**Crop-spraying drone, 15 L: product brief**

**Who it is for**
- Contract sprayers and farms with small or wet fields, where a tractor cannot go or crushes the crop.
- The product is a battery-powered drone with eight rotors, a tank and a six-nozzle spray boom.

**Work it must do**
- Carry 15 L (15 kg) of spray liquid.
- Weigh 14.9 kg with batteries and a dry tank.
- Each rotor gives up to 66 N for a few seconds, and the frame must carry it.
- Spray 1 to 2 L/min at no more than 3.5 bar, without dripping when shut off.
- Outer nozzles at least 2.2 m apart.
- Empty a full tank at the top rate on one charge, with a fifth of the charge left.

**Size and handling**
- Ready to fly: at most 2.8 m across the boom and 700 mm high, to suit the field trailer.
- Packed: into a bay of 850 x 700 x 850 mm. The booms may travel beside it.
- Packing and unpacking by hand, without tools.
- Survive a level landing at 3 g with a full tank.

**Environment and interfaces**
- Pesticide, fertiliser, dust, rain and daily rinsing.
- Supply of 44.4 V nominal, to suit the chargers customers own.

**Business**
- 200 a year.
- Parts and labour: at most US$2,800.
- We are a small machining and assembly shop. We have no supply of carbon sheet, and no single tool may cost more than US$6,000.

---

**What the numbers ask for**

I start from the weight. My estimate for the dry machine is about 16.8 kg, over the 14.9 kg asked, so I size everything for the heavier figure: 31.8 kg full, or 312 N. Each of eight rotors then carries 39 N in hover. At 66 N each they give 528 N, 1.7 times the weight.

Two load cases size the frame. In flight, 66 N acts at the end of each arm. On landing, 3 g on four legs is 3 x 312 / 4 = 234 N per leg.

**Rotors large enough for one charge**

At 2 L/min, the top rate, 15 L lasts 7.5 minutes. With 22 inch propellers a motor needs about 0.96 N m at 4,300 rpm in hover, or 432 W. Eight take some 90 A from 44.4 V, allowing for losses. Two 22.2 V, 16 Ah packs in series then give 0.8 x 16 / 90 h = 8.5 minutes. Propellers of 18 inches would shorten the arms, but hover power rises as the diameter falls, by 22%, and the time drops to 7.0 minutes.

The 22 inch propellers set the motors on a 790 mm radius: neighbours stand 605 mm apart, which leaves 46 mm between tips. The motor is a bought 6215 outrunner rated at 1.3 N m and 1.9 N m peak, against 0.96 in hover and 1.65 at full thrust. It drives the propeller directly.

**Eight long arms into a small bay**

Each arm reaches 633 mm beyond its hinge pin. Folded sideways, its end would lie about 670 mm from the centre, far outside the bay. So the arms fold down, and the propeller blades fold back along them. Moulded acetal clips under the deck hold the folded arms.

Straight down, the side arms would strike the booms and the diagonal ones the skid ends. I turn the hinges about the arm: 12 degrees on the two side arms, 5 on the other six, front and rear included to keep the parts alike. The pin holes in each tube take that angle out again, so the rotor stands upright. The price is four drillings of one tube.

The tube is bought carbon, 30 x 28 mm. Where it leaves the hinge sleeve it carries 66 N x 0.489 m = 32 N m, or 50 MPa. Aluminium of the same section would add 54 g per arm, 0.4 kg in all.

**A hinge that lift closes**

The 4 mm hinge pin lies 11 mm below the arm's axis, so lift presses the butt faces together. The moment is 66 N x 0.573 m = 38 N m. With contact at the top edge, 29 mm above the pin, the pin carries 1.3 kN, or 52 MPa in double shear.

A latch would leave play that the arm magnifies. I use a threaded collar that draws the faces together and comes free in five turns. An O-ring drags on it so that vibration does not turn it. The leads pass through an 18 mm bore above the pin. A coil in the tube gives 48 mm of slack, of which folding draws 27.

Root and collar are turned 6061, anodised.

**The deck as a shallow box**

Two plates 44 mm apart hold each arm root in two clamps. The root moment of 40 N m becomes a pair of forces of about 0.9 kN in the plates, and the gap houses the power board and flight controller.

Carbon sheet of the same thickness would save about 0.5 kg on both plates, but we cannot get it. Laser-cut 1.9 mm 7075 needs no tool and suits the cost aim. The packs sit on a phenolic hatch, and the board and flight controller come out through its opening.

**Tank between the legs**

The tank is HDPE, which resists the chemicals. At 200 a year I choose rotational moulding, because a blow mould would break the tool limit. Folds in its floor slow the sloshing.

Hung from the deck alone, its full weight would pull for years on welded plastic bosses. So two 7075 rails run under it, sized to carry it alone: about 100 MPa at 3 g. Four posts bolt it to the deck and keep it in place. Filling is through a spout in the front wall, and the top lid is for cleaning.

The same rails tie the leaning legs together. Untied, each leg would carry 234 N x 131 mm = 31 N m at the top. Tied, it carries 6.6 N m at the rail, about 20 MPa in 22 x 1 mm tube.

**A boom that clears the ground**

The boom roots sit on side bars at rail height, 100 mm up. On a level boom the nozzle tips would reach 1 mm below the skids. A rise of 7.5 degrees lifts the lowest tip to about 23 mm. A strut to the deck carries the boom's weight. Each boom swings forward along the skids, or pulls out after one thumb screw and the strut's screw are undone and the hose is pulled.

Of the six 110-degree tips, the two inner ones pass 0.4 L/min each at 3 bar and the other four 0.3. A diaphragm check at each nozzle shuts below 0.5 bar, and the tank's head of liquid is less than a tenth of that. The bought 60 W diaphragm pump hangs under the tank on a bent tray. Suction hose is 10 mm, delivery 8 mm.

**Power without loose ends**

The packs join in series through an anti-spark key, which cuts every drive. 8 AWG leads run through a 200 A slow fuse to the power board, which needs heavy copper and a coating. Each arm has its own 40 A fuse and a potted controller in its motor housing.

**Tools worth paying for**

There are 1,600 each of motor housings, end caps and arm clips a year, and 3,200 boom clamp halves. Those repay one extrusion die and small moulds. Fittings are turned and milled, legs and bars are sawn tube, and brackets are laser-cut and bent. Aluminium is anodised against the spray.

**Assembly and service**

1. Clips, spacers, brackets and leg sockets go on the lower plate, then the board and controller.
2. Arms are built with their clamps and screwed down.
3. The landing gear is bolted on. The tank is bolted to the deck through its posts and the rails slide under it. The pump tray follows.
4. The wired upper plate closes the deck. Mast, hatch and packs follow.
5. Booms go in, and propellers last.

A motor pod comes off once its leads are unplugged in the deck and its pin and four clamp screws are out. The stop cock shuts the tank off before a hose is pulled.

**Check against the brief**

- Payload of 15 L: met. The spout's lip lies 8 mm above that level.
- Dry mass of 14.9 kg: missed, at an estimated 16.8 kg. The packs make up 3.9 kg and the charge has little to spare, so I know no cheap cure: will the buyer take 16.8 kg?
- 66 N per rotor: motor torque, arm tube and hinge pin hold by calculation. The motor gives 1.65 of its 1.9 N m, the tube bears 50 MPa of 300 or more if its fibres run mostly lengthwise, and the hardened pin 52 MPa of 500 or more in shear. The whole arm is to be tested.
- 1 to 2 L/min: to be tested. Six tips of 0.3 L/min would give only 1.94 L/min at 3.5 bar, less hose losses. With the two larger inner ones the sum is 2 x 0.4 + 4 x 0.3 = 2.0 L/min at 3 bar, and 1 L/min at 0.75 bar. The test must show whether the pump, rated at just 2 L/min, gives that at 3 bar, and whether the fans still spread wide enough at 0.75.
- No drip: to be tested.
- Outer nozzles 2.2 m apart: met, at 2.50 m between tips.
- One charge per tank: to be tested. The margin is about a minute, before any transit.
- 2.8 m wide, 700 mm high: met, at 2.53 m and 635 mm.
- Packed bay of 850 x 700 x 850 mm: met without booms, at about 745 x 605 x 740 mm, not counting the flexible battery leads that loop above the packs.
- Packing by hand, without tools: missed. No joint needs a tool, but folding the arms safely takes a stand, which has still to be designed.
- 3 g landing: legs and rails hold by calculation, at 20 and 100 MPa against yield strengths of about 240 and 460. The joints and the deck are to be drop-tested.
- Chemicals, dust, rain and rinsing: to be tested. The deck is open at its sides and its plugs aren't specified as sealed, so they need seals or a cover first.
- 44.4 V: met, by two 22.2 V packs in series.
- US$2,800: not costed. Laser-cut plates, the rotationally moulded tank, sawn tube and bought drives serve it, but parts and labour must be priced before release.
- US$6,000 for any one tool: not shown. The tank mould, the extrusion die and each small mould still need a quote.

The craft must be lifted to fold its arms, and then stands on six end caps. Held up by hand, it could drop on whoever folds them. A stand must carry it by the skids, more than 203 mm up, as the arms reach 633 mm down from pins at 430 mm. Its shape has to be worked out: it must clear the arms and booms as they swing, stay upright while the arms go down one by one, and let the folded craft be lifted off into the bay.

Two weak spots stay open. No nozzle sits under the tank, so the middle gap between tips is 847 mm against 414 elsewhere, and evenness there needs a spray test. If that strip comes out thin, a nozzle must go under the tank. The inner tips stand only 23 mm above the ground, where stubble can strike them on landing: the legs must grow, unless the buyer will land on cleared ground only.

**Still too heavy and without a stand**

The stand is not yet in the model that follows. It holds up the release, and so do the buyer's answers on the weight and the landing ground, the sealing of the deck, the prices and the tests.

design.py (build123d, millimetres) builds the pieces and their assembly, and ends with product, the parts list, where each made piece names the folder of its shop programs. Its other words: bodies: what moves as one, the first standing still; joins: how the copies of a body hold; joints: a tree, each at 0 in the pose drawn; stops: copies that meet at the end of a range; couples: gears, screws, belts and cables; followers: pushed along until they touch; cables: drawn only; order: each copy with the way it comes from, and how far; show: about six seconds of the product at work; limbs: a latch, tab or flap that bends as part of its piece; carries: the load of its use; yearly: how many are made in a year; spec: the ratings, loads, sizes and flows of such a product; drives: what moves each axis; tools: tool points with their payload; balances: it walks, flies, swims or balances. Part 1 of 4:

FILE: design.py
"""Folding eight-rotor crop sprayer: 15 L tank, six-nozzle boom, 48 V."""

from collections import defaultdict
from functools import cache
from math import asin, atan2, cos, degrees, hypot, pi, radians, sin, tan

from build123d import *


# ---------------------------------------------------------------- standards
PITCH = {3: 0.5, 4: 0.7, 5: 0.8, 6: 1.0}  # ISO metric coarse
CLEAR = {3: 3.4, 4: 4.5, 5: 5.5}  # ISO 273, medium
BOLT_FIT = {4: 4.2, 5: 5.2}  # cross bolts that also locate
PIVOT_FIT = 5.03  # reamed for an M5 bolt
CAP_HEAD = {3: (5.5, 3, 2.5), 4: (7, 4, 3), 5: (8.5, 5, 4)}  # ISO 4762: across, high, key
BUTTON_HEAD = {3: (5.7, 1.65, 2), 4: (7.6, 2.2, 2.5)}  # ISO 7380
SUNK_HEAD = {3: (6.72, 2)}  # ISO 10642: across, key
LOCK_NUT = {3: (5.5, 2.4, 4), 4: (7, 3.2, 5), 5: (8, 4.7, 6.2)}  # ISO 10511: flats, hexagon, high
LEAD = 0.5  # lead-in chamfer of bores and spigots
SLIDE = 0.04  # play of a sliding fit, off the shaft
BOND = 0.1  # room for epoxy, on the diameter
DRAWN_BOND = 0.2  # the same in the bore of a drawn tube
ROOT_ROUND = 0.7  # inside corners of mouldings
GRIP = 0.02  # interference of the m6 pins, which are also shut in; for the contacts of plugs and the collets of push fittings too
SLIT = 1  # width of the clamps' slits
SPRING_PIN_D, SPRING_PIN_WALL, SPRING_PIN_CHAMFER, SPRING_PIN_SLOT = 4, 0.8, 0.75, 0.48  # ISO 8752, as fitted
PIN_FIT = 4.1  # holes for a spring pin in carbon tube, which it must not split
CROSS_LEAD = 1.2  # countersinks of cross bores in round fittings
TIE_W, TIE_T, TIE_HEAD = 2.5, 1, (5, 4.7, 3.6)  # cable ties

# ---------------------------------------------------------------- deck
ARMS = 8
ARM_STEP = 360 / ARMS
ARM_Z = 441
PLATE = 1.9
LAMINATE_T = 3  # hatch and shelf
DECK_GAP = 44
DECK_FLAT = 196  # centre to each of the eight edges
DECK_CORNER = 20
LOWER_TOP = ARM_Z - DECK_GAP / 2
LOWER_Z = LOWER_TOP - PLATE
UPPER_Z = ARM_Z + DECK_GAP / 2
UPPER_TOP = UPPER_Z + PLATE
SPACER_R, SPACER_D = 192, 7  # posts between the arms
WINDOW_R, WINDOW_D, REAR_WINDOW_Y, KEYWAY_D = 152, 44, 128, 12  # finger holes in the upper plate, and ways for a key to the tank's screws
HATCH, HATCH_ROUND, HATCH_GAP = (216, 184), 36, 0.5  # carries the packs; board and controller come out through its opening
HATCH_POSTS = [(sx * 60, sy * 83) for sx in (1, -1) for sy in (1, -1)]
GROMMET_HOLE, GROMMET_BORE, GROMMET_D, GROMMET_LIP = 12, 8, 16, 2
PUMP_GROMMET, LAMP_GROMMET, MAST_GROMMET = (-44, 170), (-150, 70), (0, 116)
SCREW_DEPTH = 8  # thread for the plates' screws

CLAMP_STATIONS = (140, 188)  # two clamps hold each hinge root
CLAMP_T, CLAMP_PAD, CLAMP_BELLY = 8, 16, 18
CLAMP_SCREW_Y = 12
CLAMP_EAR_Y, CLAMP_EAR_Z, CLAMP_PINCH_Y, CLAMP_FILLET = 27, 6, 23, 2.1
DOWEL_D, DOWEL_L = 2.5, 8  # clocks each hinge; the upper plate shuts it in

# ---------------------------------------------------------------- arm; x runs outward from the hinge's butt face
TUBE_D = 30
TUBE_BORE, ROOT_BORE = 28, 27
HINGE_R = 210
FOOT_ROLL, SIDE_ROLL = 5, 12  # hinges are turned about the tube: the side arms fold past the booms, the six others alike, past the skid ends
ROLLS = [SIDE_ROLL, FOOT_ROLL, FOOT_ROLL, -FOOT_ROLL, -SIDE_ROLL, FOOT_ROLL, -FOOT_ROLL, -FOOT_ROLL]
FOLD, FOLD_TO_SKID = 90, 82.6  # the side arms rest on the skids, and the craft stands on the six other end caps
FOLDS = [FOLD if k % (ARMS // 2) else FOLD_TO_SKID for k in range(ARMS)]
BARREL_D = 36
PIN_D, PIN_X, PIN_Z = 4, 7, -11  # the pin lies below the axis, so lift shuts the joint
TONGUE_Y, LUG_Y, LUG_R, LUG_ROOM, TONGUE_ROUND = 5, 11, 5.5, 6, 7.5
LUG_PLAY = 0.05
WAY_D, WAY_Z, WAY_LEAD = 18, 4, 1  # passes the harness and its plugs over countersunk edges
HARNESS_D, HARNESS_OFF = 8, 7.5  # three leads in a braided sleeve; they pass beside the cross pins
COIL_X, COIL_R, COIL_PITCH, COIL_TURNS = 120, 9, 100, 3.25  # the harness is set in a coil: 48 mm of slack, of which the fold draws 27
RING_BORE, RING_CORD, RING_X, RING_GROOVE = 33.5, 1.5, 15.5, 2  # an O-ring drags on the collar, so that it can't shake loose
ROOT_END = CLAMP_STATIONS[0] - 6 - HINGE_R
ROOT_SHOULDER = CLAMP_STATIONS[1] + CLAMP_T / 2 - HINGE_R
ROOT_SHOULDER_D, ROOT_WEB = 34, 4
SLEEVE_BARREL, SLEEVE_FLOOR, SLEEVE_END, SLEEVE_TAIL_D = 19, 17, 91, 33
COLLAR_M, COLLAR_PITCH, COLLAR_THREAD = 39, 2, 10  # M39 x 2 on the root: a union nut, whose lip draws the butt faces together
COLLAR_D, COLLAR_LIP, COLLAR_LIP_D, COLLAR_GRIP = 43, 3, 33.2, 6
COLLAR_END = SLEEVE_BARREL + COLLAR_LIP
FLUTES, FLUTE_D, FLUTE_DEPTH = 12, 9, 1.2
COLLAR_TRAVEL = 62  # five turns free it, then it slides back past the clip
CROSS_PIN_X, CROSS_PIN_L = COLLAR_END + COLLAR_TRAVEL + SPRING_PIN_D / 2, 40  # backs up the bond and keeps the collar captive
CLIP_H, CLIP_WALL, CLIP_BORE, CLIP_THROAT, CLIP_DRAFT = 17, 3, 37, 21, 0.75  # a clip under the deck takes each folded sleeve; about 3 N at the motor draw it out
CLIP_BACKSET, CLIP_CORNER, JAW_ROOT, JAW_OPEN = 2.5, 5, -14, 18  # the tips press the sleeve against its stop
CLIP_LEG, CLIP_KNEE, CLIP_SCREW, CLIP_RIB, CLIP_RIB_Y = 10, (-24.5, 18), (-41, 33), 1.8, 13

MOTOR_R = 790
HOUSING_R, HOUSING_L = 746, 98
HOUSING_W, HOUSING_H, HOUSING_ROUND = 46, 30, 6
HOUSING_FLOOR, HOUSING_SIDE = 1.5, 1.2
PORT_Y, PORT_Z, PORT_BOSS, PORT_GAP = 19, 11, 2.6, 1.2  # screw ports of the section
PORTS = [(sy * PORT_Y, sz * PORT_Z) for sy in (1, -1) for sz in (1, -1)]
MOTOR_X = MOTOR_R - HOUSING_R
MOTOR_PCD, KEY_HOLE = 30, 8  # four M4, reached through the floor, which drains there
PHASE_X, PHASE_HOLE, PHASE_WINDOW = MOTOR_X - 21, 14, (18, 16.2)  # passes the motor's plug
PILOT = (31, HOUSING_H - 2 * HOUSING_FLOOR - 0.2, 2.5)  # wide, high, long
PILOT_ROUND = 3
NECK_L, NECK_D, NECK_FLANGE, NECK_ROUND, NECK_WAY = 54, 33, 4, 8, 23
EAR_Y, EAR_Z, EAR_FILLET = 24, 5, 5.7
NECK_SCREWS = [(x, sy * 20) for x in (-48, -32) for sy in (1, -1)]
NECK_SEAT_D, NECK_SLIT = 6.4, 36
NECK_PIN_X, NECK_PIN_L = -22, 32  # sets the rotor upright and keeps the pod on its tube
WAIST_X, WAIST_Y, WAIST_D = -17, 17.5, 20
TUBE_L = HOUSING_R - NECK_FLANGE - HINGE_R - SLEEVE_FLOOR
CAP_T, CAP_OVER, CAP_LIP, CAP_RIM = 3, 2, 1.6, 3.5  # the rim stands past the screws' heads, as a foot for the folded craft
ESC, ESC_X, ESC_SCREW = (52, 13, 24), 34, 16  # on edge between the key holes, screwed to the floor, which sheds its heat in the downwash
ESC_MIDDLE = ESC_X + ESC[0] / 2
PHASE_NOSE, PHASE_FLAT, PHASE_IN, PHASE_BODY, PHASE_ARM, PHASE_LEAD = 9.5, 4, 6, 10.5, 7, 3  # the motor's plug, just behind the end cap

MOTOR_D, MOTOR_H, MOTOR_BASE_D, MOTOR_BASE = 70, 40, 66, 6
BELL_Z, BELL_TOP, BELL_WALL, BELL_SEAT_D = 6.5, 37, 2, 24
STATOR_D, STATOR_Z, STATOR_H, SLOTS, POLES, AIR_GAP = 62, 12, 15, 24, 28, 0.3  # size 6215
CARRIER_D, CARRIER_TOP, YOKE_D = 22, 31, 40
MOTOR_SHAFT, BEARING_D, BEARING_W, BEARING_Z = 8, 16, 5, (4, 26)  # two 688
PROP_SPIGOT, PROP_PCD, HUB_W, HUB_H = 6, 15, 18, 10
BLADE_PIVOT, BLADE_EYE, BLADE_ROOT, BLADE_BOLT, BLADE_FOLD = 16, 14, 5, 4, 90  # the blades fold on bolts with friction washers, and fling out as they spin
BLADE = [  # radius, chord, angle, thickness, height of the chord's middle; 22 x 7 inch
    (26, 12, 0, 4, 4.8), (38, 24, 20, 5.5, 6), (58, 40, 23, 5, 8), (82, 48, 19, 4.5, 9), (112, 48, 14, 4, 9),
    (150, 42, 11, 3.4, 9), (195, 34, 8, 2.6, 9.5), (235, 25, 7, 2, 10), (262, 17, 6, 1.5, 10.5), (279.4, 6, 6, 0.8, 11)]
PROP_ANGLES = (54, 87, 56, 131, 86, 112, 171, 76)

# ---------------------------------------------------------------- landing gear; z runs up the leg
SKID_X, SKID_Z, SKID_L = 260, 13, 498
LEG_Y, LEG_LEAN, LEG_D, LEG_WALL = 108, 18, 22, 1
BAR_D, BAR_WALL, RAIL_WALL = 16, 1, 1.5  # skids, side bars and rails
LEG_REACH = (LOWER_Z - SKID_Z) / cos(radians(LEG_LEAN))
LEG_TOP_X = SKID_X - LEG_REACH * sin(radians(LEG_LEAN))
FITTING_D = 26  # tees, sockets and skid sleeves
SOCKET_D, SOCKET_RISE, SOCKET_HEAD, SOCKET_FLOOR, SOCKET_L, SOCKET_BOLT = 30, 5.5, 14, 17, 48, 37
SOCKET_SCREWS = [(9, 0), (-4, 8), (-4, -8)]
TEE_FOOT, TEE_ROUND, TEE_FLOOR, TEE_L, TEE_PIN = 11.5, 10, 11, 46, 33
LEG_L = LEG_REACH - SOCKET_FLOOR - TEE_FLOOR
SKID_SLEEVE_L = SKID_L / 2 - LEG_Y - FITTING_D / 2
PLUG_DOME, PLUG_STEM, PLUG_HOLLOW, PLUG_GRIP = 13, 12, 8, 0.7
RAIL_Z = 100
RAIL_UP = (RAIL_Z - SKID_Z) / cos(radians(LEG_LEAN))
RAIL_X = SKID_X - RAIL_UP * sin(radians(LEG_LEAN))
LEG_COLLAR_D, LEG_COLLAR_L, LEG_COLLAR_FLAT = 29, 30, 13
EYE_D, EYE_L, EYE_SPIGOT, EYE_PLAIN = 24, 22, 14, 18
RAIL_Y = LEG_Y - LEG_COLLAR_FLAT - EYE_L / 2
RAIL_L = SKID_L
SIDE_BAR_L = 2 * (RAIL_Y - EYE_L / 2)

# ---------------------------------------------------------------- tank and pump
TANK_Z = RAIL_Z + BAR_D / 2
TANK_W, TANK_L, TANK_H, TANK_CORNER, TANK_EDGE, TANK_WALL = 230, 316, 268, 38, 20, 3
GROOVE_PITCH, GROOVE_R, GROOVE_DEPTH = 105, 12, 5
PANEL_W, PANEL_TOP, PANEL_DEPTH = 128, 214, 3
BAFFLE_Y, BAFFLE_L, BAFFLE_W, BAFFLE_H, BAFFLE_DRAFT = 52, 130, 22, 70, 3  # folds in the floor against sloshing
SUMP_D, SUMP_FLAT, SUMP_DEPTH, OUTLET_HOLE = 64, 44, 8, 17
FILLER_Y, FILLER_D, FILLER_H, FILLER_PITCH = -82, 100, 14, 4  # thread 100 x 4
FILLER_BORE, FILLER_HOLE, FILLER_FLANGE = 88, 94, (106, 1.5)  # the neck is spin-welded in
LID_D, LID_H, LID_GAP, LID_SEAL = 108, 19, 2, 2
POSTS = [(sx * 65, sy * 118) for sx in (1, -1) for sy in (1, -1)]
BOSS_D, BOSS_DEEP, BOSS_FLANGE, BOSS_PILOT = 16, 12, (26, 2), (10, 2)  # blind M5 bosses, spin-welded in, bolt the tank to the deck
POST_D, POST_FOOT_D, POST_FOOT, POST_SEAT = 10, 16, 4, (10.2, 2.5)
POST_L = LOWER_Z - (TANK_Z + TANK_H) - BOSS_FLANGE[1]
SPOUT_Z, SPOUT_SEAT, SPOUT_D, SPOUT_BORE, SPOUT_FLANGE = 240, 50, 38, 33, (45, 2)  # the tank is filled here; the lip lies 8 mm above the level of 15 L
SPOUT_KNEE, SPOUT_BEND, SPOUT_L, SPOUT_TURN = 22, 45, 19, 40  # it points up and out between two arms
SPOUT_CAP_D, SPOUT_CAP_H, SPOUT_THREAD, SPOUT_PITCH = 43, 13, 9, 3
OUTLET_THREAD, OUTLET_PITCH, OUTLET_STUB, OUTLET_Z, OUTLET_AIM = 16.66, 1.337, 16, 76, 135  # G 3/8
COCK_NUT, COCK_D, COCK_LOW, COCK_ARM, COCK_PLUG, COCK_STEM, COCK_BORE = 7, 20, 9, 28, 12, 6, 6.5  # shuts the tank off, and drains it with the hose pulled
COCK_LEVER, COCK_PEG, COCK_TURN = (30, 8, 5), 3, 90
TRAY_X, TRAY_Z, TRAY_L, TRAY_T, TRAY_BEND, TRAY_RISE = -85, 84, 84, 1.52, 2, 23
TRAY_W = 2 * RAIL_Y - BAR_D
TRAY_BOLT_X, TRAY_ROUND = 28, 4
PUMP_Z, PUMP_BACK, PUMP_JOINT, PUMP_FRONT, PUMP_D = 60, 55, -13, -68, 42  # along the tray, from its middle
PUMP_FEET = [(x, sy * 18) for x in (-2, 32) for sy in (1, -1)]
PORT_SIDE, PORT_X, PORT_MOUTH = 43, -56, -36  # the pump's elbows
METER_X, METER_L, METER_D, METER_SCREW = 0, 54, 28, 8
M8_THREAD, M8_IN, M8_RING, M8_BODY, M8_BEND, M8_ARM = 8, 6.5, (10, 4.5), 12.5, 12.5, 24  # IEC 61076-2-104 plugs of pump and meter
PUMP_SOCKET_Z = -12
TEE_X, TEE_ARM = 35, 21
SUCTION_D, HOSE_D, HOSE_WALL, HOSE_IN = 10, 8, 1.25, 13  # polyurethane tube in push fittings

# ---------------------------------------------------------------- boom; x runs outward from the side bar
BOOM_RISE, BOOM_FOLD = 7.5, 85  # the booms swing forward along the skids, clear of the ground
BOOM_D, BOOM_BORE, BOOM_L = 16, 14, 970
HOLDER_D, HOLDER_BACK, HOLDER_FLOOR, HOLDER_MOUTH = 26, 15, 11, 33
KNOB_X, KNOB_L, KNOB_HOLE, KNOB_SEAT_D, KNOB_SEAT_Y = 23, 25, 6.1, 13, 11.5  # the thumb screw passes through the spigot and seats on the holder
FORK_SPIGOT_D, FORK_D, FORK_ROUND, FORK_FLAT, FORK_SLOT, PIVOT_X = 14, 20, 9, 8.5, 8, 49
BOOM_EYE_D, BOOM_EYE_BACK, BOOM_EYE_FLATS, BOOM_EYE_L, BOOM_EYE_SPIGOT = 18, 13, 11, 15, 30
NOZZLE_FIRST, NOZZLE_PITCH, NOZZLES = 180, 418, 3
PUCK_D, PUCK_T, PUCK_GAP, PUCK_WALL, PUCK_DRAFT, PUCK_ROUND = 34, 10, 0.3, 2.2, 1.5, 1.5
PUCK_SCREW, PUCK_BOSS, PUCK_RIB_X, PUCK_RIB = 12, 6.6, 7, 2  # the ribs flank the tongue
TAB_W, TAB_T, TAB_START, TAB_PLAY = 12, 9, 8.2, 0.2  # tongue of a nozzle or lug between the clamp halves
FEED_Z, FEED_D, FEED_ARM, COLLET = -27, 13, 46, 3
STEM_D, STEM_END, CHECK_Z, CHECK_SEAT, CHECK_D, CHECK_END = 17, -84, -60, -31, 30, -48
TIP_CAP_D, TIP_CAP_TOP, TIP_CAP_END = 27, -72, -98
TIP_BORE, INNER_TIP_BORE = 0.8, 0.92  # the two inner tips pass a third more, to reach 2 L/min
STRUT_D, STRUT_BORE = 14, 12
STRUT_X, STRUT_LIFT = 389, 29
STRUT_TOP = (161, -67, 394)
STRUT_END_D, STRUT_END_ROUND, STRUT_END_L, STRUT_SPIGOT, STRUT_FLAT, STRUT_SLOT, STRUT_THROAT = 15, 6.5, 16, 24, 6.3, 3.2, 9
STRUT_LUG_R, STRUT_LUG_STEP, BLADE_T = 7, 18, 3.04  # the blades of lug and bracket lie in the slots of the strut's ends
STRUT_DOWN, STRUT_UP, STRUT_DROP = 14.1, 1.05, 3  # unpinned, the strut is pushed down off its bracket and stays there by friction
BRACKET_W, BRACKET_FOOT, BRACKET_BEND, BRACKET_SHOULDER, BRACKET_SCREW_X, BRACKET_SCREW_Y = 30, 24, 4, 12, 8, 16
BRACKET_ROUND = 4
STRUT_SCREW_TRAVEL = 12.6

# ---------------------------------------------------------------- electrics
PACK, PACK_X, PACK_Y, PACK_ROUND = (77, 193, 66), 54.5, -15, 4
MAT, MAT_ROUND = (66, 40, 4), 4
STRAP_W, STRAP_T, STRAP_Y = 20, 1.2, (37, -47)
STRAP_SLOT = (4, 24)
HATCH_TOP = UPPER_Z + LAMINATE_T
PACK_Z = HATCH_TOP + MAT[2]
MAST_Y, MAST_D, HEIGHT = 152, 6, 635
MAST_LEAD, MAST_TIES = 2.5, (70, 110)
MAST_FOOT_D, MAST_FOOT_T, MAST_POST_D, MAST_BOSS_D, MAST_FOOT_H, MAST_IN = 20, 4, 13, 10, 53, 14
MAST_PIVOT, MAST_PIN, MAST_TONGUE, MAST_FOLD = 30, 3, 5, 90  # the foot folds for transport
ANTENNA_D, ANTENNA_H, SEAT_D, SEAT_H, SEAT_T, SEAT_IN = 55, 11, 30, 15, 2, 10
MAST_L = HEIGHT - ANTENNA_H - SEAT_H + SEAT_IN - (UPPER_TOP + MAST_FOOT_H - MAST_IN)
BOARD_D, BOARD_T, BOARD_HOLE, BOARD_LIFT, SHELF_LIFT = 152, 2, 3.2, 8, 12
BOARD_Z = LOWER_TOP + BOARD_LIFT
BOARD_TOP = BOARD_Z + BOARD_T
BOARD_SCREWS = [(sx * 34, sy * 34) for sx in (1, -1) for sy in (1, -1)]
XT_R, XT_PITCH, XT_W, XT_H, XT_BODY, XT_NOSE, XT_PLUG = 68, 7.2, 15.5, 8.2, 7.7, 7.7, 24  # AMASS XT60
MODULE_ANGLE, PUMP_ANGLE, RECEIVER_ANGLE = 22.5, 112.5, 157.5
OUTLETS = [k * ARM_STEP for k in range(ARMS)] + [MODULE_ANGLE, PUMP_ANGLE]
XT_PIN, TERMINAL_PIN = 2.7, 5  # plated holes
MODULE, MODULE_R, RECEIVER, RECEIVER_R = (40, 28, 13), 146, (36, 22, 11), 122
MAIN_X, TERMINAL_Y, TERMINAL, MAIN_LEAD = 23, -57, (12, 14, 10), 6  # screwed up through the hatch
PANEL_Y, PACK_SOCKET_X, ARMING_X = -146, 44, 86  # pack sockets, arming socket and main fuse stand in a row before the packs
UNIT_FLANGE, UNIT_BODY, UNIT_ROUND, UNIT_PLAY, UNIT_SCREW = (20, 50, 8), (16, 30, 8), 2, 0.4, 20  # their bodies reach through the upper plate
NOSE, NOSE_KEY, POLE_PITCH, POLE_D, POLE_L = (12, 26, 12), 3, 13, 8, 9
PLUG_H, KEY_NOSE, KEY_GRIP, FUSE_COVER = 22, 6, (24, 30, 5), (18, 34, 9)
BALANCE, BALANCE_Z = (20, 5, 6), 16  # each pack's socket for the charger's balance lead
SHELF, SHELF_ROUND, SHELF_WINDOW = 80, 6, 36
SHELF_Z = BOARD_TOP + SHELF_LIFT
CONTROLLER, CONTROLLER_PAD = (58, 50, 15), 2
CONTROLLER_Z = SHELF_Z + LAMINATE_T + CONTROLLER_PAD
JACK, JACK_PITCH, JACK_IN = (8, 6, 4), 9, 5  # keyed signal plug: long, wide, high
LAMP, LAMP_DOWN = (10, 14, 22), 36

X, Y, Z = Vector(1, 0, 0), Vector(0, 1, 0), Vector(0, 0, 1)
UP = (Align.CENTER, Align.CENTER, Align.MIN)


# ================================================================ features
def polar(radius, angle):
    return radius * cos(radians(angle)), radius * sin(radians(angle))


def circle_of(diameter, count=4, start=45):
    return [polar(diameter / 2, start + 360 * i / count) for i in range(count)]


def outline(corners, plane=Plane.XY):
    """A sketch through corners (u, v); a third size rounds that corner, or chamfers it if negative."""
    with BuildSketch(plane) as sketch:
        Polygon(*[corner[:2] for corner in corners], align=None)
        for u, v, *size in corners:
            if size:
                vertex = sketch.vertices().sort_by_distance((u, v, 0))[0]
                fillet(vertex, size[0]) if size[0] > 0 else chamfer(vertex, -size[0])
    return sketch.sketch


def half_section(steps, axis="Z"):
    """The sketch of a turned piece from steps (along, diameter, corner size)."""
    return outline([(a, d / 2, *c) if axis == "X" else (d / 2, a, *c) for a, d, *c in steps], Plane.XZ)


def rod(start, way, d, length, mode=Mode.ADD):
    with Locations(Plane(start, z_dir=way)):
        Cylinder(d / 2, length, align=UP, mode=mode)


def hole(start, way, d, depth):
    rod(start, way, d, depth, Mode.SUBTRACT)


def cross_hole(middle, way, d, length=60):
    hole(Vector(middle) - way * length / 2, way, d, length)


def tapped(start, way, m, depth):
    """A blind thread, drilled three pitches deeper."""
    hole(start, way, m, depth)
    hole(start, way, m - PITCH[m], depth + 3 * PITCH[m])


def countersink(mouth, way, d, bore):
    """90 degrees, from d at the mouth down to the bore."""
    with Locations(Plane(mouth, z_dir=way)):
        Cone(d / 2, bore / 2, (d - bore) / 2, align=UP, mode=Mode.SUBTRACT)


def tube_seat(middle, way, d, across):
    """A cross bore with a lead-in at both ends, in a fitting of that diameter."""
    cross_hole(middle, way, d)
    for side in (1, -1):
        countersink(Vector(middle) - way * side * across / 2, way * side, d + 2 * CROSS_LEAD, d)


def fork_mouth(place, slot, tip):
    """A V that leads into a fork; its slot lies across y, and its tip that far along x."""
    wide = slot / 2 + CROSS_LEAD
    extrude(place * outline([(tip - wide, 0), (tip + 1, wide + 1), (tip + 1, -wide - 1)]), amount=BARREL_D, both=True, mode=Mode.SUBTRACT)


def tube(d, bore, length, holes=()):
    """A length of tube up from z = 0, with cross holes (height, diameter) along y."""
    with BuildPart() as part:
        with BuildSketch():
            Circle(d / 2)
            Circle(bore / 2, mode=Mode.SUBTRACT)
        extrude(amount=length)
        for height, size in holes:
            cross_hole((0, 0, height), Y, size)
    return part.part


def case(size, corner=2, edge=1):
    """A rounded box standing on z = 0."""
    with BuildPart() as part:
        with BuildSketch():
            RectangleRounded(size[0], size[1], corner)
        extrude(amount=size[2])
        if edge:
            fillet(part.edges().group_by(Axis.Z)[-1], edge)
    return part.part


def turned(steps, axis="Z"):
    with BuildPart() as part:
        revolve(half_section(steps, axis), getattr(Axis, axis))
    return part.part


# ================================================================ deck
def on_arms(radii, sideways):
    """Places at these radii, to both sides of each arm."""
    return [tuple(Vector(r, s * sideways).rotate(Axis.Z, k * ARM_STEP))[:2] for k in range(ARMS) for r in radii for s in (1, -1)]


CLAMP_HOLES = on_arms(CLAMP_STATIONS, CLAMP_SCREW_Y)
SPACERS = circle_of(2 * SPACER_R, ARMS, ARM_STEP / 2)
SOCKET_HOLES = [(sx * (LEG_TOP_X + x), sy * LEG_Y + y) for sx in (1, -1) for sy in (1, -1) for x, y in SOCKET_SCREWS]
BRACKET_HOLES = [(sx * STRUT_TOP[0] + s * BRACKET_SCREW_X, STRUT_TOP[1] + BRACKET_SCREW_Y) for sx in (1, -1) for s in (1, -1)]
CLIP_DROP = ARM_Z - LOWER_Z + CLIP_H / 2
CLIPS = [Rot(0, 0, k * ARM_STEP) * Pos(HINGE_R + PIN_X - PIN_Z - CLIP_BACKSET + (CLIP_DROP + PIN_Z) * cos(radians(FOLDS[k])), CLIP_DROP * tan(radians(ROLLS[k])), LOWER_Z) * Rot(180, 0, 0) for k in range(ARMS)]
CLIP_SCREWS = [(CLIP_SCREW[0], s * CLIP_SCREW[1]) for s in (1, -1)]
CLIP_HOLES = [tuple((clip * Pos(screw)).position)[:2] for clip in CLIPS for screw in CLIP_SCREWS]
WINDOWS = [polar(WINDOW_R, side + s * ARM_STEP / 2) for side in (0, 180) for s in (1, -1)] + [(x, REAR_WINDOW_Y) for x, y in POSTS if y > 0]
STRAPS = [(sx * PACK_X, y) for sx in (1, -1) for y in STRAP_Y]
UNITS = [(x, PANEL_Y) for x in (-ARMING_X, -PACK_SOCKET_X, PACK_SOCKET_X, ARMING_X)]
UNIT_SCREWS = [(0, s * UNIT_SCREW) for s in (1, -1)]
UNIT_HOLES = [(x + u, y + v) for x, y in UNITS for u, v in UNIT_SCREWS]
LOWER_HOLES = {CLEAR[3]: CLAMP_HOLES + SPACERS + HATCH_POSTS + BOARD_SCREWS + CLIP_HOLES, CLEAR[4]: SOCKET_HOLES + BRACKET_HOLES, CLEAR[5]: POSTS,
               GROMMET_HOLE: [PUMP_GROMMET, LAMP_GROMMET]}
UPPER_HOLES = {CLEAR[3]: CLAMP_HOLES + SPACERS + UNIT_HOLES, CLEAR[4]: [(0, MAST_Y)], GROMMET_HOLE: [MAST_GROMMET], WINDOW_D: WINDOWS}


def deck_plate(holes):
    with BuildPart() as plate:
        with BuildSketch() as edge:
            RegularPolygon(DECK_FLAT, ARMS, major_radius=False, rotation=ARM_STEP / 2)
            fillet(edge.vertices(), DECK_CORNER)
            for d, places in holes.items():
                with Locations(*places):
                    Circle(d / 2, mode=Mode.SUBTRACT)
        extrude(amount=PLATE)
    return plate.part


def make_lower_plate():
    return deck_plate(LOWER_HOLES)


def make_upper_plate():
    with BuildPart() as plate:
        add(deck_plate(UPPER_HOLES))
        with BuildSketch():
            with Locations(*[(x, y) for x, y in POSTS if y < 0]):
                Circle(KEYWAY_D / 2)
            with Locations(*UNITS):
                RectangleRounded(UNIT_BODY[0] + UNIT_PLAY, UNIT_BODY[1] + UNIT_PLAY, UNIT_ROUND)
            RectangleRounded(HATCH[0] + 2 * HATCH_GAP, HATCH[1] + 2 * HATCH_GAP, HATCH_ROUND + HATCH_GAP)
        extrude(amount=PLATE, mode=Mode.SUBTRACT)
    return plate.part


def make_battery_deck():
    with BuildPart() as hatch:
        with BuildSketch():
            RectangleRounded(*HATCH, HATCH_ROUND)
            with Locations(*HATCH_POSTS):
                Circle(CLEAR[3] / 2, mode=Mode.SUBTRACT)
            with Locations(*[(x + s * (PACK[0] + STRAP_SLOT[0]) / 2, y) for x, y in STRAPS for s in (1, -1)]):
                SlotOverall(STRAP_SLOT[1], STRAP_SLOT[0], rotation=90, mode=Mode.SUBTRACT)
        extrude(amount=LAMINATE_T)
        for x, y in HATCH_POSTS:  # no head stands under a pack
            countersink((x, y, LAMINATE_T), -Z, SUNK_HEAD[3][0], CLEAR[3])
    return hatch.part


def make_controller_shelf():
    with BuildPart() as shelf:
        with BuildSketch():
            RectangleRounded(SHELF, SHELF, SHELF_ROUND)
            Circle(SHELF_WINDOW / 2, mode=Mode.SUBTRACT)
            with Locations(*BOARD_SCREWS):
                Circle(CLEAR[3] / 2, mode=Mode.SUBTRACT)
        extrude(amount=LAMINATE_T)
    return shelf.part


def make_root_clamp():
    top = DECK_GAP / 2
    with BuildPart() as clamp:
        with BuildSketch(Plane.YZ) as shape:
            with BuildLine():
                ThreePointArc((CLAMP_PAD, -top), (CLAMP_BELLY, 0), (CLAMP_PAD, top))
                Line((CLAMP_PAD, top), (-CLAMP_PAD, top))
                ThreePointArc((-CLAMP_PAD, top), (-CLAMP_BELLY, 0), (-CLAMP_PAD, -top))
                Line((-CLAMP_PAD, -top), (CLAMP_PAD, -top))
            make_face()
            Rectangle(CLAMP_EAR_Y, 2 * CLAMP_EAR_Z, align=(Align.MIN, Align.CENTER))
            fillet(shape.vertices().filter_by(lambda v: v.X > 0 and abs(v.Y) < top - 1 and v.X < CLAMP_EAR_Y - 1), CLAMP_FILLET)
            fillet(shape.vertices().filter_by(lambda v: v.X > CLAMP_EAR_Y - 1 or abs(v.Y) > top - 1), 1)
            Circle(TUBE_D / 2, mode=Mode.SUBTRACT)
        extrude(amount=CLAMP_T / 2, both=True)
        chamfer(clamp.edges().filter_by(GeomType.CIRCLE).filter_by(lambda e: abs(e.radius - TUBE_D / 2) < 0.01), LEAD)
        Box(2 * CLAMP_T, 2 * CLAMP_EAR_Y, SLIT, align=(Align.CENTER, Align.MIN, Align.CENTER), mode=Mode.SUBTRACT)
        hole((0, CLAMP_PINCH_Y, 0), Z, CLEAR[3], CLAMP_EAR_Z)
        hole((0, CLAMP_PINCH_Y, 0), -Z, 3, CLAMP_EAR_Z)
        hole((0, 0, 0), Z, DOWEL_D - GRIP, top)
        for sy in (1, -1):
            for sz in (1, -1):
                tapped((0, sy * CLAMP_SCREW_Y, sz * top), -sz * Z, 3, SCREW_DEPTH)
    return clamp.part


SPACER_STEPS = [(0, 0), (0, SPACER_D, -LEAD), (DECK_GAP, SPACER_D, -LEAD), (DECK_GAP, 0)]


def make_deck_spacer():
    with BuildPart() as spacer:
        revolve(half_section(SPACER_STEPS), Axis.Z)
        tapped((0, 0, 0), Z, 3, SCREW_DEPTH)
        tapped((0, 0, DECK_GAP), -Z, 3, SCREW_DEPTH)
    return spacer.part


# ================================================================ arm
THREAD_LEAD = 0.6 * COLLAR_PITCH
ROOT_STEPS = [(ROOT_END, ROOT_BORE, -0.4), (ROOT_END, TUBE_D - SLIDE, -LEAD), (ROOT_SHOULDER, TUBE_D - SLIDE), (ROOT_SHOULDER, ROOT_SHOULDER_D),
              (-COLLAR_THREAD - (COLLAR_M - ROOT_SHOULDER_D) / 2, ROOT_SHOULDER_D), (-COLLAR_THREAD, COLLAR_M), (0, COLLAR_M, -THREAD_LEAD), (0, BARREL_D - 2 * SLIDE),
              (PIN_X + LUG_R, BARREL_D - 2 * SLIDE), (PIN_X + LUG_R, 0), (-ROOT_WEB, 0), (-ROOT_WEB, ROOT_BORE)]
CLOCKING = {SIDE_ROLL: 0, -FOOT_ROLL: 0, -SIDE_ROLL: 1, FOOT_ROLL: 1}  # a dowel hole for each roll: the clamp that it lies in


def make_hinge_root():
    with BuildPart() as root:
        revolve(half_section(ROOT_STEPS, "X"), Axis.X)
        with BuildPart(mode=Mode.SUBTRACT):  # the butt face, all round the two lugs
            Box(BARREL_D, 2 * BARREL_D, 2 * BARREL_D, align=(Align.MIN, Align.CENTER, Align.CENTER))
            for side in (1, -1):
                with BuildSketch(Plane.XZ.offset(side * (TONGUE_Y + LUG_Y + LUG_PLAY) / 2)):
                    with Locations((0, PIN_Z)):
                        SlotCenterToCenter(2 * PIN_X, 2 * LUG_R)
                extrude(amount=(LUG_Y - TONGUE_Y - LUG_PLAY) / 2, both=True, mode=Mode.SUBTRACT)
        fork_mouth(Pos(0, 0, 0), 2 * (TONGUE_Y + LUG_PLAY), PIN_X + LUG_R)
        hole((-ROOT_WEB, 0, WAY_Z), X, WAY_D, ROOT_WEB)
        countersink((0, 0, WAY_Z), -X, WAY_D + 2 * WAY_LEAD, WAY_D)
        cross_hole((PIN_X, 0, PIN_Z), Y, PIN_D - GRIP)
        countersink((PIN_X, LUG_Y, PIN_Z), -Y, PIN_D + 2 * LEAD, PIN_D - GRIP)
        for roll, clamp in CLOCKING.items():
            hole((CLAMP_STATIONS[clamp] - HINGE_R, 0, 0), Z.rotate(Axis.X, -roll), DOWEL_D + 0.1, TUBE_D)
    return root.part


def make_collar_ring():
    with BuildPart() as ring:
        Torus((RING_BORE + RING_CORD) / 2, RING_CORD / 2)
    return ring.part


SLEEVE_STEPS = [(0, 0), (0, BARREL_D - 2 * SLIDE, -0.3), (SLEEVE_BARREL, BARREL_D - 2 * SLIDE, -0.3), (SLEEVE_BARREL, SLEEVE_TAIL_D), (SLEEVE_END, SLEEVE_TAIL_D, -LEAD),
                (SLEEVE_END, TUBE_D + BOND, -0.4), (SLEEVE_FLOOR, TUBE_D + BOND), (SLEEVE_FLOOR, 0)]


def make_hinge_sleeve():
    low = -BARREL_D / 2
    with BuildPart() as sleeve:
        revolve(half_section(SLEEVE_STEPS, "X"), Axis.X)
        pocket = [(-1, PIN_Z + LUG_ROOM), (PIN_X + LUG_ROOM, PIN_Z + LUG_ROOM, LUG_ROOM), (PIN_X + LUG_ROOM, low - 1), (-1, low - 1)]
        for side in (1, -1):  # room for the root's lugs
            extrude(outline(pocket, Plane.XZ.offset(side * TONGUE_Y)), amount=BARREL_D, dir=-side * Y, mode=Mode.SUBTRACT)
        with BuildSketch(Plane.XZ):  # the tongue's corner rolls on the root's face
            with Locations((TONGUE_ROUND, low + TONGUE_ROUND)):
                Rectangle(TONGUE_ROUND + 1, TONGUE_ROUND + 1, align=Align.MAX)
                Circle(TONGUE_ROUND, mode=Mode.SUBTRACT)
        extrude(amount=BARREL_D, both=True, mode=Mode.SUBTRACT)
        with BuildSketch(Plane.YZ.offset(RING_X)):  # groove of the O-ring
            Circle(BARREL_D / 2)
            Circle(RING_BORE / 2, mode=Mode.SUBTRACT)
        extrude(amount=RING_GROOVE / 2, both=True, mode=Mode.SUBTRACT)
        hole((0, 0, WAY_Z), X, WAY_D, SLEEVE_FLOOR)
        countersink((0, 0, WAY_Z), X, WAY_D + 2 * WAY_LEAD, WAY_D)
        cross_hole((PIN_X, 0, PIN_Z), Y, PIN_D + 0.03)
        cross_hole((CROSS_PIN_X, 0, 0), Y, SPRING_PIN_D)
    return sleeve.part


COLLAR_CORE = COLLAR_M - 1.082 * COLLAR_PITCH
THREAD_END, RUN_OUT = COLLAR_PITCH / 2, 2 * COLLAR_PITCH
COLLAR_STEPS = [(-COLLAR_THREAD, COLLAR_M), (-COLLAR_THREAD, COLLAR_D, -0.3), (COLLAR_END, COLLAR_D, -1), (COLLAR_END, COLLAR_LIP_D, -0.3), (SLEEVE_BARREL, COLLAR_LIP_D, -0.3),
                (SLEEVE_BARREL, BARREL_D), (RUN_OUT + 1.5, BARREL_D), (RUN_OUT, COLLAR_CORE), (THREAD_END, COLLAR_CORE), (THREAD_END, COLLAR_M)]
FLUTE_CIRCLE = COLLAR_D + FLUTE_D - 2 * FLUTE_DEPTH


def make_lock_collar():
    with BuildPart() as collar:
        revolve(half_section(COLLAR_STEPS, "X"), Axis.X)
        with BuildSketch(Plane.YZ.offset(COLLAR_GRIP)):
            with PolarLocations(FLUTE_CIRCLE / 2, FLUTES):
                Circle(FLUTE_D / 2)
        extrude(amount=COLLAR_END, mode=Mode.SUBTRACT)
    return collar.part


JAW_R = (CLIP_BORE + CLIP_WALL) / 2  # to the middle of the wall
JAW_TIP = degrees(asin((CLIP_THROAT + CLIP_WALL) / 2 / JAW_R))


def make_arm_clip():
    """Two jaws that open toward +x, on a flange with two legs; z = 0 lies against the lower plate."""
    with BuildPart() as clip:
        with BuildSketch():
            with BuildLine(mode=Mode.PRIVATE) as jaws:
                FilletPolyline((0, JAW_R), (-JAW_R, JAW_R), (-JAW_R, -JAW_R), (0, -JAW_R), radius=CLIP_CORNER)
                for s in (1, -1):
                    CenterArc((0, 0), JAW_R, s * 90, s * (JAW_TIP - 90))
            SlotArc(jaws.wire(), CLIP_WALL)
        extrude(amount=CLIP_H, dir=Z, taper=CLIP_DRAFT)
        with BuildSketch():
            with BuildLine(mode=Mode.PRIVATE) as legs:
                FilletPolyline(CLIP_SCREWS[0], CLIP_KNEE, (CLIP_KNEE[0], -CLIP_KNEE[1]), CLIP_SCREWS[1], radius=CLIP_LEG - 2)
            SlotArc(legs.wire(), CLIP_LEG)
        extrude(amount=CLIP_WALL, dir=Z, taper=CLIP_DRAFT)
        gusset = outline([(-JAW_R, CLIP_WALL), (CLIP_KNEE[0] - CLIP_WALL, CLIP_WALL), (-JAW_R, CLIP_H - CLIP_WALL)], Plane.XZ)
        for y in (-CLIP_RIB_Y, CLIP_RIB_Y):
            extrude(Pos(0, y, 0) * gusset, amount=CLIP_RIB / 2, both=True)
        for x, y in CLIP_SCREWS:
            hole((x, y, 0), Z, CLEAR[3], CLIP_WALL)
    return clip.part


TUBES = {FOOT_ROLL: "Arm tube", -FOOT_ROLL: "Counter arm tube", SIDE_ROLL: "Right arm tube", -SIDE_ROLL: "Left arm tube"}


def make_arm_tube(roll):
    """The two pin holes stand at the angle that takes the hinge's roll out again."""
    with BuildPart() as pipe:
        add(tube(TUBE_D, TUBE_BORE, TUBE_L, [(CROSS_PIN_X - SLEEVE_FLOOR, PIN_FIT)]))
        cross_hole((0, 0, TUBE_L + NECK_FLANGE + NECK_PIN_X), X.rotate(Axis.Z, -roll), PIN_FIT)
    return pipe.part


NECK_BORE = TUBE_D + BOND  # the tube's largest size goes right home, past the slit's end


def make_mount_neck():
    with BuildPart() as neck:
        with BuildSketch(Plane.YZ.offset(-NECK_L)) as ring:
            Circle(NECK_D / 2)
            Rectangle(2 * EAR_Y, 2 * EAR_Z)
            fillet(ring.vertices().filter_by(lambda v: abs(v.X) < EAR_Y - 1 and abs(abs(v.Y) - EAR_Z) < 0.01), EAR_FILLET)
        extrude(amount=NECK_L - NECK_FLANGE)
        with BuildSketch(Plane.YZ):
            RectangleRounded(2 * EAR_Y, NECK_D + 1, NECK_ROUND)
        extrude(amount=-NECK_FLANGE)
        with BuildSketch(Plane.YZ):
            RectangleRounded(*PILOT[:2], PILOT_ROUND)
        extrude(amount=PILOT[2])
        chamfer(neck.edges().group_by(Axis.X)[-1], LEAD)
        hole((-NECK_L, 0, 0), X, NECK_BORE, NECK_L - NECK_FLANGE)
        chamfer(neck.edges().group_by(Axis.X)[0].filter_by(GeomType.CIRCLE).filter_by(lambda e: abs(e.radius - NECK_BORE / 2) < 0.01), LEAD)
        hole((-NECK_FLANGE, 0, 0), X, NECK_WAY, NECK_L)
        for y, z in PORTS:
            hole((-NECK_FLANGE, y, z), X, CLEAR[3], NECK_FLANGE)
        for side in (1, -1):  # a waist between the clamp's ears and the flange
            cross_hole((WAIST_X, side * (WAIST_Y + WAIST_D / 2), 0), Z, WAIST_D)
        for x, y in NECK_SCREWS:
            hole((x, y, EAR_Z - 0.3), Z, NECK_SEAT_D, NECK_D)
            hole((x, y, 0), Z, CLEAR[3], NECK_D)
            hole((x, y, 0), -Z, 3, NECK_D)
        cross_hole((NECK_PIN_X, 0, 0), Z, SPRING_PIN_D)
        with Locations((-NECK_L, 0, 0)):
            Box(2 * NECK_SLIT, 4 * EAR_Y, SLIT, mode=Mode.SUBTRACT)
    return neck.part


def housing_section():
    """The extruded section, in y and z: a flat tube with an open screw port in each corner."""
    y1, z1, y0, z0 = HOUSING_W / 2 - HOUSING_SIDE, HOUSING_H / 2 - HOUSING_FLOOR, PORT_Y - PORT_BOSS, PORT_Z - PORT_BOSS
    corner = [(y1, z0, 0.6), (y0, z0, PORT_BOSS), (y0, z1, 0.6)]
    room = [(sy * y, sz * z, r) for sy, sz, way in ((1, 1, 1), (-1, 1, -1), (-1, -1, 1), (1, -1, -1)) for y, z, r in corner[::way]]
    with BuildSketch() as section:
        RectangleRounded(HOUSING_W, HOUSING_H, HOUSING_ROUND)
        add(outline(room), mode=Mode.SUBTRACT)
        for y, z in PORTS:
            with Locations(Location((y, z), degrees(atan2(-z / PORT_Z, -y / PORT_Y)))):
                Circle((3 - PITCH[3]) / 2, mode=Mode.SUBTRACT)
                Rectangle(2 * PORT_BOSS, PORT_GAP, align=(Align.MIN, Align.CENTER), mode=Mode.SUBTRACT)
    return section.sketch


MOTOR_SCREWS = circle_of(MOTOR_PCD)


def make_motor_housing():
    with BuildPart() as housing:
        extrude(Plane.YZ * housing_section(), amount=HOUSING_L, dir=X)
        for y, z in PORTS:
            hole((0, y, z), X, 3, SCREW_DEPTH + 1)
            hole((HOUSING_L, y, z), -X, 3, SCREW_DEPTH + 1)
        for x, y in MOTOR_SCREWS:
            hole((MOTOR_X + x, y, 0), Z, CLEAR[4], HOUSING_H)
            hole((MOTOR_X + x, y, 0), -Z, KEY_HOLE, HOUSING_H)
        hole((PHASE_X, 0, 0), Z, PHASE_HOLE, HOUSING_H)
        for s in (1, -1):
            hole((ESC_MIDDLE + s * ESC_SCREW, 0, 0), -Z, CLEAR[3], HOUSING_H)
    return housing.part


def make_end_cap():
    with BuildPart() as cap:
        with BuildSketch():
            RectangleRounded(HOUSING_W + 2 * CAP_OVER, HOUSING_H + 2 * CAP_OVER, HOUSING_ROUND + CAP_OVER)
        extrude(amount=CAP_T + CAP_RIM, taper=1)
        with BuildPart(mode=Mode.SUBTRACT) as dish:
            with BuildSketch(Plane.XY.offset(CAP_T)):
                RectangleRounded(HOUSING_W + 2 * (CAP_OVER - CAP_LIP), HOUSING_H + 2 * (CAP_OVER - CAP_LIP), HOUSING_ROUND + CAP_OVER - CAP_LIP)
            extrude(amount=CAP_RIM, taper=-1)
            fillet(dish.edges().group_by(Axis.Z)[0], ROOT_ROUND)
        fillet(cap.edges().group_by(Axis.Z)[-1], LEAD)
        with BuildSketch():
            RectangleRounded(*PILOT[:2], PILOT_ROUND)
        extrude(amount=-PILOT[2], taper=3)
        with BuildPart(mode=Mode.SUBTRACT) as hollow:
            with BuildSketch():
                RectangleRounded(PILOT[0] - 2 * CAP_LIP, PILOT[1] - 2 * CAP_LIP, PILOT_ROUND - CAP_LIP)
            extrude(amount=-PILOT[2], taper=-3)
            fillet(hollow.edges().group_by(Axis.Z)[-1], ROOT_ROUND)
        for y, z in PORTS:
            hole((y, z, 0), Z, CLEAR[3], CAP_T)
    return cap.part


def make_lead_bush():
    return turned([(1, PHASE_HOLE - 2), (1, PHASE_HOLE + 1.8), (0, PHASE_HOLE + 1.8), (0, PHASE_HOLE), (-HOUSING_FLOOR, PHASE_HOLE), (-HOUSING_FLOOR, PHASE_HOLE + 0.8),
                   (-HOUSING_FLOOR - 1.5, PHASE_HOLE - 0.4), (-HOUSING_FLOOR - 1.5, PHASE_HOLE - 2)])


ESC_SOCKET = Pos(ESC[0] / 2, 0, HOUSING_H / 2 - HOUSING_FLOOR)


def phase_nose(grip):
    """The round section of the motor's plug, keyed by a flat."""
    with BuildSketch(Plane.YZ) as nose:
        Circle((PHASE_NOSE + grip) / 2)
        with Locations((0, PHASE_FLAT)):
            Rectangle(PHASE_NOSE, PHASE_NOSE, align=(Align.CENTER, Align.MIN), mode=Mode.SUBTRACT)
    return nose.sketch


def make_speed_controller():
    """The motor's socket faces +x; the harness is potted into the other end."""
    with BuildPart() as controller:
        add(case(ESC, 0.8, 0.5))
        extrude(ESC_SOCKET * phase_nose(0), amount=PHASE_IN, dir=-X, mode=Mode.SUBTRACT)
        for s in (1, -1):
            hole((s * ESC_SCREW, 0, 0), Z, 3, 6)
    return controller.part


def make_motor_plug():
    """Angled: it goes in toward -x, and the leads leave toward -y."""
    with BuildPart() as plug:
        extrude(phase_nose(GRIP), amount=PHASE_IN, dir=-X)
        chamfer(plug.edges().group_by(Axis.X)[0], LEAD)
        rod((0, 0, 0), X, PHASE_BODY, PHASE_BODY)
        fillet(plug.edges().group_by(Axis.X)[-1], LEAD)
        rod((PHASE_BODY / 2, 0, 0), -Y, 3 * PHASE_LEAD, PHASE_ARM)
    return plug.part


def make_motor_base():
    low, high = BEARING_Z
    with BuildPart() as base:
        revolve(half_section([(0, BEARING_D), (0, MOTOR_BASE_D, -2), (MOTOR_BASE, MOTOR_BASE_D), (MOTOR_BASE, CARRIER_D), (CARRIER_TOP, CARRIER_D), (CARRIER_TOP, BEARING_D),
                              (high, BEARING_D), (high, BEARING_D - 2), (low + BEARING_W, BEARING_D - 2), (low + BEARING_W, BEARING_D)]), Axis.Z)
        with BuildSketch():  # windows for air, drainage and the phase leads
            with PolarLocations(MOTOR_X - PHASE_X, 4):
                SlotOverall(*PHASE_WINDOW, rotation=90)
        extrude(amount=MOTOR_BASE, mode=Mode.SUBTRACT)
        for x, y in MOTOR_SCREWS:
            hole((x, y, 0), Z, 4, MOTOR_BASE)
    return base.part


def make_motor_stator():
    with BuildPart() as stator:
        with BuildSketch(Plane.XY.offset(STATOR_Z)):
            Circle(STATOR_D / 2)
            Circle(CARRIER_D / 2, mode=Mode.SUBTRACT)
            with PolarLocations((STATOR_D + YOKE_D) / 4 + 1, SLOTS):
                Rectangle((STATOR_D - YOKE_D) / 2, 3, mode=Mode.SUBTRACT)
        extrude(amount=STATOR_H)
    return stator.part


def make_motor_windings():
    with BuildPart() as windings:
        for z in (STATOR_Z - 4, STATOR_Z + STATOR_H):  # the end turns
            with BuildSketch(Plane.XY.offset(z)):
                Circle(STATOR_D / 2 - 1.5)
                Circle(YOKE_D / 2 - 1, mode=Mode.SUBTRACT)
            extrude(amount=4)
        with BuildSketch(Plane.XY.offset(STATOR_Z)):
            with PolarLocations((STATOR_D + YOKE_D) / 4 - 0.5, SLOTS):
                Rectangle(7, 2.8)
        extrude(amount=STATOR_H)
    return windings.part


def make_motor_bearing():
    return turned([(0, MOTOR_SHAFT), (0, BEARING_D, -0.2), (BEARING_W, BEARING_D, -0.2), (BEARING_W, MOTOR_SHAFT)])


PROP_SCREWS = circle_of(PROP_PCD)


def make_motor_bell():
    inner, roof, shaft = MOTOR_D - 2 * BELL_WALL, BELL_TOP - 3, MOTOR_SHAFT - SLIDE
    with BuildPart() as bell:  # with its shaft and the end washer that retains it
        revolve(half_section([(1.5, 0), (1.5, 11), (BEARING_Z[0] - 0.05, 11), (BEARING_Z[0] - 0.05, shaft), (CARRIER_TOP + 0.05, shaft), (CARRIER_TOP + 0.05, 11), (CARRIER_TOP + 1, 11),
                              (CARRIER_TOP + 1, BELL_SEAT_D), (roof, BELL_SEAT_D), (roof, inner), (BELL_Z, inner), (BELL_Z, MOTOR_D), (BELL_TOP, MOTOR_D, -1.5), (BELL_TOP, BELL_SEAT_D + 6),
                              (MOTOR_H, BELL_SEAT_D), (MOTOR_H, PROP_SPIGOT - SLIDE), (MOTOR_H + 6, PROP_SPIGOT - SLIDE, -LEAD), (MOTOR_H + 6, 0)]), Axis.Z)
        with BuildSketch(Plane.XY.offset(roof)):  # cooling windows
            with PolarLocations(24, 6):
                SlotOverall(17, 9, rotation=90)
        extrude(amount=3, mode=Mode.SUBTRACT)
        for x, y in PROP_SCREWS:
            hole((x, y, MOTOR_H), -Z, 3, 7.5)
    return bell.part

def make_motor_magnets():
    with BuildPart() as magnets:
        with BuildSketch(Plane.XY.offset(STATOR_Z)):
            Circle(MOTOR_D / 2 - BELL_WALL)
            Circle(STATOR_D / 2 + AIR_GAP, mode=Mode.SUBTRACT)
            with PolarLocations(STATOR_D / 2 + AIR_GAP, POLES):
                Rectangle(2, 1.2, mode=Mode.SUBTRACT)
        extrude(amount=STATOR_H)
    return magnets.part


def aerofoil(radius, chord, angle, thickness, height):
    """A cambered blade section; its nose points to +y."""
    shape = [(0.5, 0), (0.47, 0.42), (0.36, 0.8), (0.15, 1), (-0.1, 0.86), (-0.3, 0.55), (-0.5, 0.1)]
    camber = lambda u: 0.04 * chord * (1 - 4 * u * u)
    upper, lower = ([(u * chord, camber(u) + side * t * thickness / 2) for u, t in shape] for side in (1, -1))
    with BuildSketch(Plane((radius, 0, height), x_dir=Y.rotate(Axis.X, angle), z_dir=X)) as section:
        with BuildLine():
            Spline(*upper[::-1], *lower[1:], tangents=None)
            Line(lower[-1], upper[-1])
        make_face()
    return section.sketch


@cache
def make_left_blade():
    """Turns anticlockwise, seen from above."""
    with BuildPart() as blade:
        loft([aerofoil(*row) for row in BLADE])
        with BuildSketch(Plane.XY.offset(HUB_H / 2)):
            SlotCenterPoint((BLADE_PIVOT + HUB_W / 4, 0), (BLADE_PIVOT, 0), BLADE_EYE)
        extrude(amount=(BLADE_ROOT - SLIDE) / 2, both=True)
        cross_hole((BLADE_PIVOT, 0, 0), Z, BLADE_BOLT + SLIDE)
    return blade.part


def make_right_blade():
    return mirror(make_left_blade(), Plane.XZ)


def make_propeller_hub():
    """The floors of its two slots stop the blades."""
    with BuildPart() as hub:
        with BuildSketch():
            SlotCenterToCenter(2 * BLADE_PIVOT, HUB_W)
            Circle(PROP_SPIGOT / 2, mode=Mode.SUBTRACT)
            with Locations(*PROP_SCREWS):
                Circle(CLEAR[3] / 2, mode=Mode.SUBTRACT)
        extrude(amount=HUB_H)
        for s in (1, -1):
            with Locations((s * (BLADE_PIVOT - (BLADE_EYE + SLIDE) / 2 + HUB_W / 2), 0, HUB_H / 2)):
                Box(HUB_W, HUB_W, BLADE_ROOT, mode=Mode.SUBTRACT)
            rod((s * BLADE_PIVOT, 0, 0), Z, BLADE_BOLT, HUB_H)
            rod((s * BLADE_PIVOT, 0, HUB_H), Z, *BUTTON_HEAD[BLADE_BOLT][:2])
    return hub.part


# ================================================================ landing gear
LEG_SEAT = LEG_D + BOND
SOCKET_STEPS = [(-SOCKET_L, LEG_SEAT, -LEAD), (-SOCKET_L, FITTING_D, -LEAD), (-SOCKET_HEAD - 8, FITTING_D), (-SOCKET_HEAD, SOCKET_D), (SOCKET_RISE, SOCKET_D),
                (SOCKET_RISE, 0), (-SOCKET_FLOOR, 0), (-SOCKET_FLOOR, LEG_SEAT)]
SOCKET_FACE = Plane((0, 0, 0), x_dir=X.rotate(Axis.Y, LEG_LEAN), z_dir=Z.rotate(Axis.Y, LEG_LEAN))  # lies against the lower plate


def make_leg_socket():
    with BuildPart() as socket:
        revolve(half_section(SOCKET_STEPS), Axis.Z)
        split(bisect_by=SOCKET_FACE, keep=Keep.BOTTOM)
        for x, y in SOCKET_SCREWS:
            tapped(SOCKET_FACE.from_local_coords((x, y, 0)), -SOCKET_FACE.z_dir, 4, SCREW_DEPTH)
        cross_hole((0, 0, -SOCKET_BOLT), Y, BOLT_FIT[5])
    return socket.part


LEG_BOLTS = (RAIL_UP, LEG_REACH - SOCKET_BOLT)
LEG_HOLES = [(TEE_PIN - TEE_FLOOR, SPRING_PIN_D)] + [(up - TEE_FLOOR, BOLT_FIT[5]) for up in LEG_BOLTS]
SKID_HOLES = [(SKID_L / 2 + s * LEG_Y, SPRING_PIN_D) for s in (1, -1)]
RAIL_HOLES = [(RAIL_L / 2 + s * RAIL_X, BOLT_FIT[5]) for s in (1, -1)] + [(RAIL_L / 2 + TRAY_X + s * TRAY_BOLT_X, BOLT_FIT[4]) for s in (1, -1)]


def make_leg():
    return tube(LEG_D, LEG_D - 2 * LEG_WALL, LEG_L, LEG_HOLES)


def make_skid():
    return tube(BAR_D, BAR_D - 2 * BAR_WALL, SKID_L, SKID_HOLES)


def make_tank_rail():
    return tube(BAR_D, BAR_D - 2 * RAIL_WALL, RAIL_L, RAIL_HOLES)


def make_tube_plug(bore):
    """Ribbed, for rails and booms."""
    deep = 11
    with BuildPart() as plug:
        revolve(half_section([(0, 0), (0, BAR_D), (3, BAR_D, 1.2), (3, 0)]), Axis.Z)
        rod((0, 0, 0), -Z, bore - 2.4, deep)
        for k in range(4):
            rod((0, 0, -2.4 * (k + 1)), Z, bore + GRIP, 0.9)
        hole((0, 0, 0), -Z, bore - 4.8, deep)
    return plug.part


def make_side_bar():
    with BuildPart() as bar:
        add(tube(BAR_D, BAR_D - 2 * BAR_WALL, SIDE_BAR_L))
        hole((0, 0, SIDE_BAR_L / 2), -X, BOLT_FIT[4], BAR_D)  # takes the boom holder's screw
    return bar.part


BAR_SEAT, BAR_SPIGOT = BAR_D + BOND, BAR_D - 2 * BAR_WALL - DRAWN_BOND
TEE_STEPS = [(-TEE_FOOT, 0), (-TEE_FOOT, FITTING_D, TEE_ROUND), (TEE_L, FITTING_D, -LEAD), (TEE_L, LEG_SEAT, -LEAD), (TEE_FLOOR, LEG_SEAT), (TEE_FLOOR, 0)]


def make_skid_tee():
    with BuildPart() as tee:
        revolve(half_section(TEE_STEPS), Axis.Z)
        tube_seat((0, 0, 0), Y, BAR_SEAT, FITTING_D)
        cross_hole((0, 0, 0), X, SPRING_PIN_D)
        cross_hole((0, 0, TEE_PIN), Y, SPRING_PIN_D)
    return tee.part


def make_skid_sleeve():
    return tube(FITTING_D, BAR_D, SKID_SLEEVE_L)


PLUG_D = BAR_D - 2 * BAR_WALL + PLUG_GRIP


def make_skid_plug():
    return turned([(-PLUG_STEM, PLUG_HOLLOW + 0.6), (-PLUG_STEM, PLUG_D, -1), (0, PLUG_D), (0, FITTING_D), (PLUG_DOME, FITTING_D, 11), (PLUG_DOME, 0),
                   (PLUG_DOME - 6, 0), (PLUG_DOME - 6, PLUG_HOLLOW, 3)])


LEG_COLLAR_STEPS = [(-LEG_COLLAR_L / 2, LEG_SEAT, -LEAD), (-LEG_COLLAR_L / 2, LEG_COLLAR_D, -1), (LEG_COLLAR_L / 2, LEG_COLLAR_D, -1), (LEG_COLLAR_L / 2, LEG_SEAT, -LEAD)]


def make_leg_collar():
    with BuildPart() as collar:
        revolve(half_section(LEG_COLLAR_STEPS), Axis.Z)
        Box(2 * LEG_COLLAR_D, 2 * LEG_COLLAR_FLAT, 2 * LEG_COLLAR_L, mode=Mode.INTERSECT)
        cross_hole((0, 0, 0), Y, BOLT_FIT[5])
    return collar.part


EYE_STEPS = [(0, 0), (0, EYE_D, -1), (EYE_L, EYE_D, -1), (EYE_L, BAR_SPIGOT), (EYE_L + EYE_SPIGOT, BAR_SPIGOT, -LEAD), (EYE_L + EYE_SPIGOT, 0)]


def make_rail_eye():
    with BuildPart() as eye:
        revolve(half_section(EYE_STEPS), Axis.Z)
        hole((0, 0, 0), Z, BOLT_FIT[5], EYE_PLAIN)
        hole((0, 0, 0), Z, 5, EYE_L + EYE_SPIGOT)
        tube_seat((0, 0, EYE_L / 2), X, BAR_SEAT, EYE_D)
    return eye.part
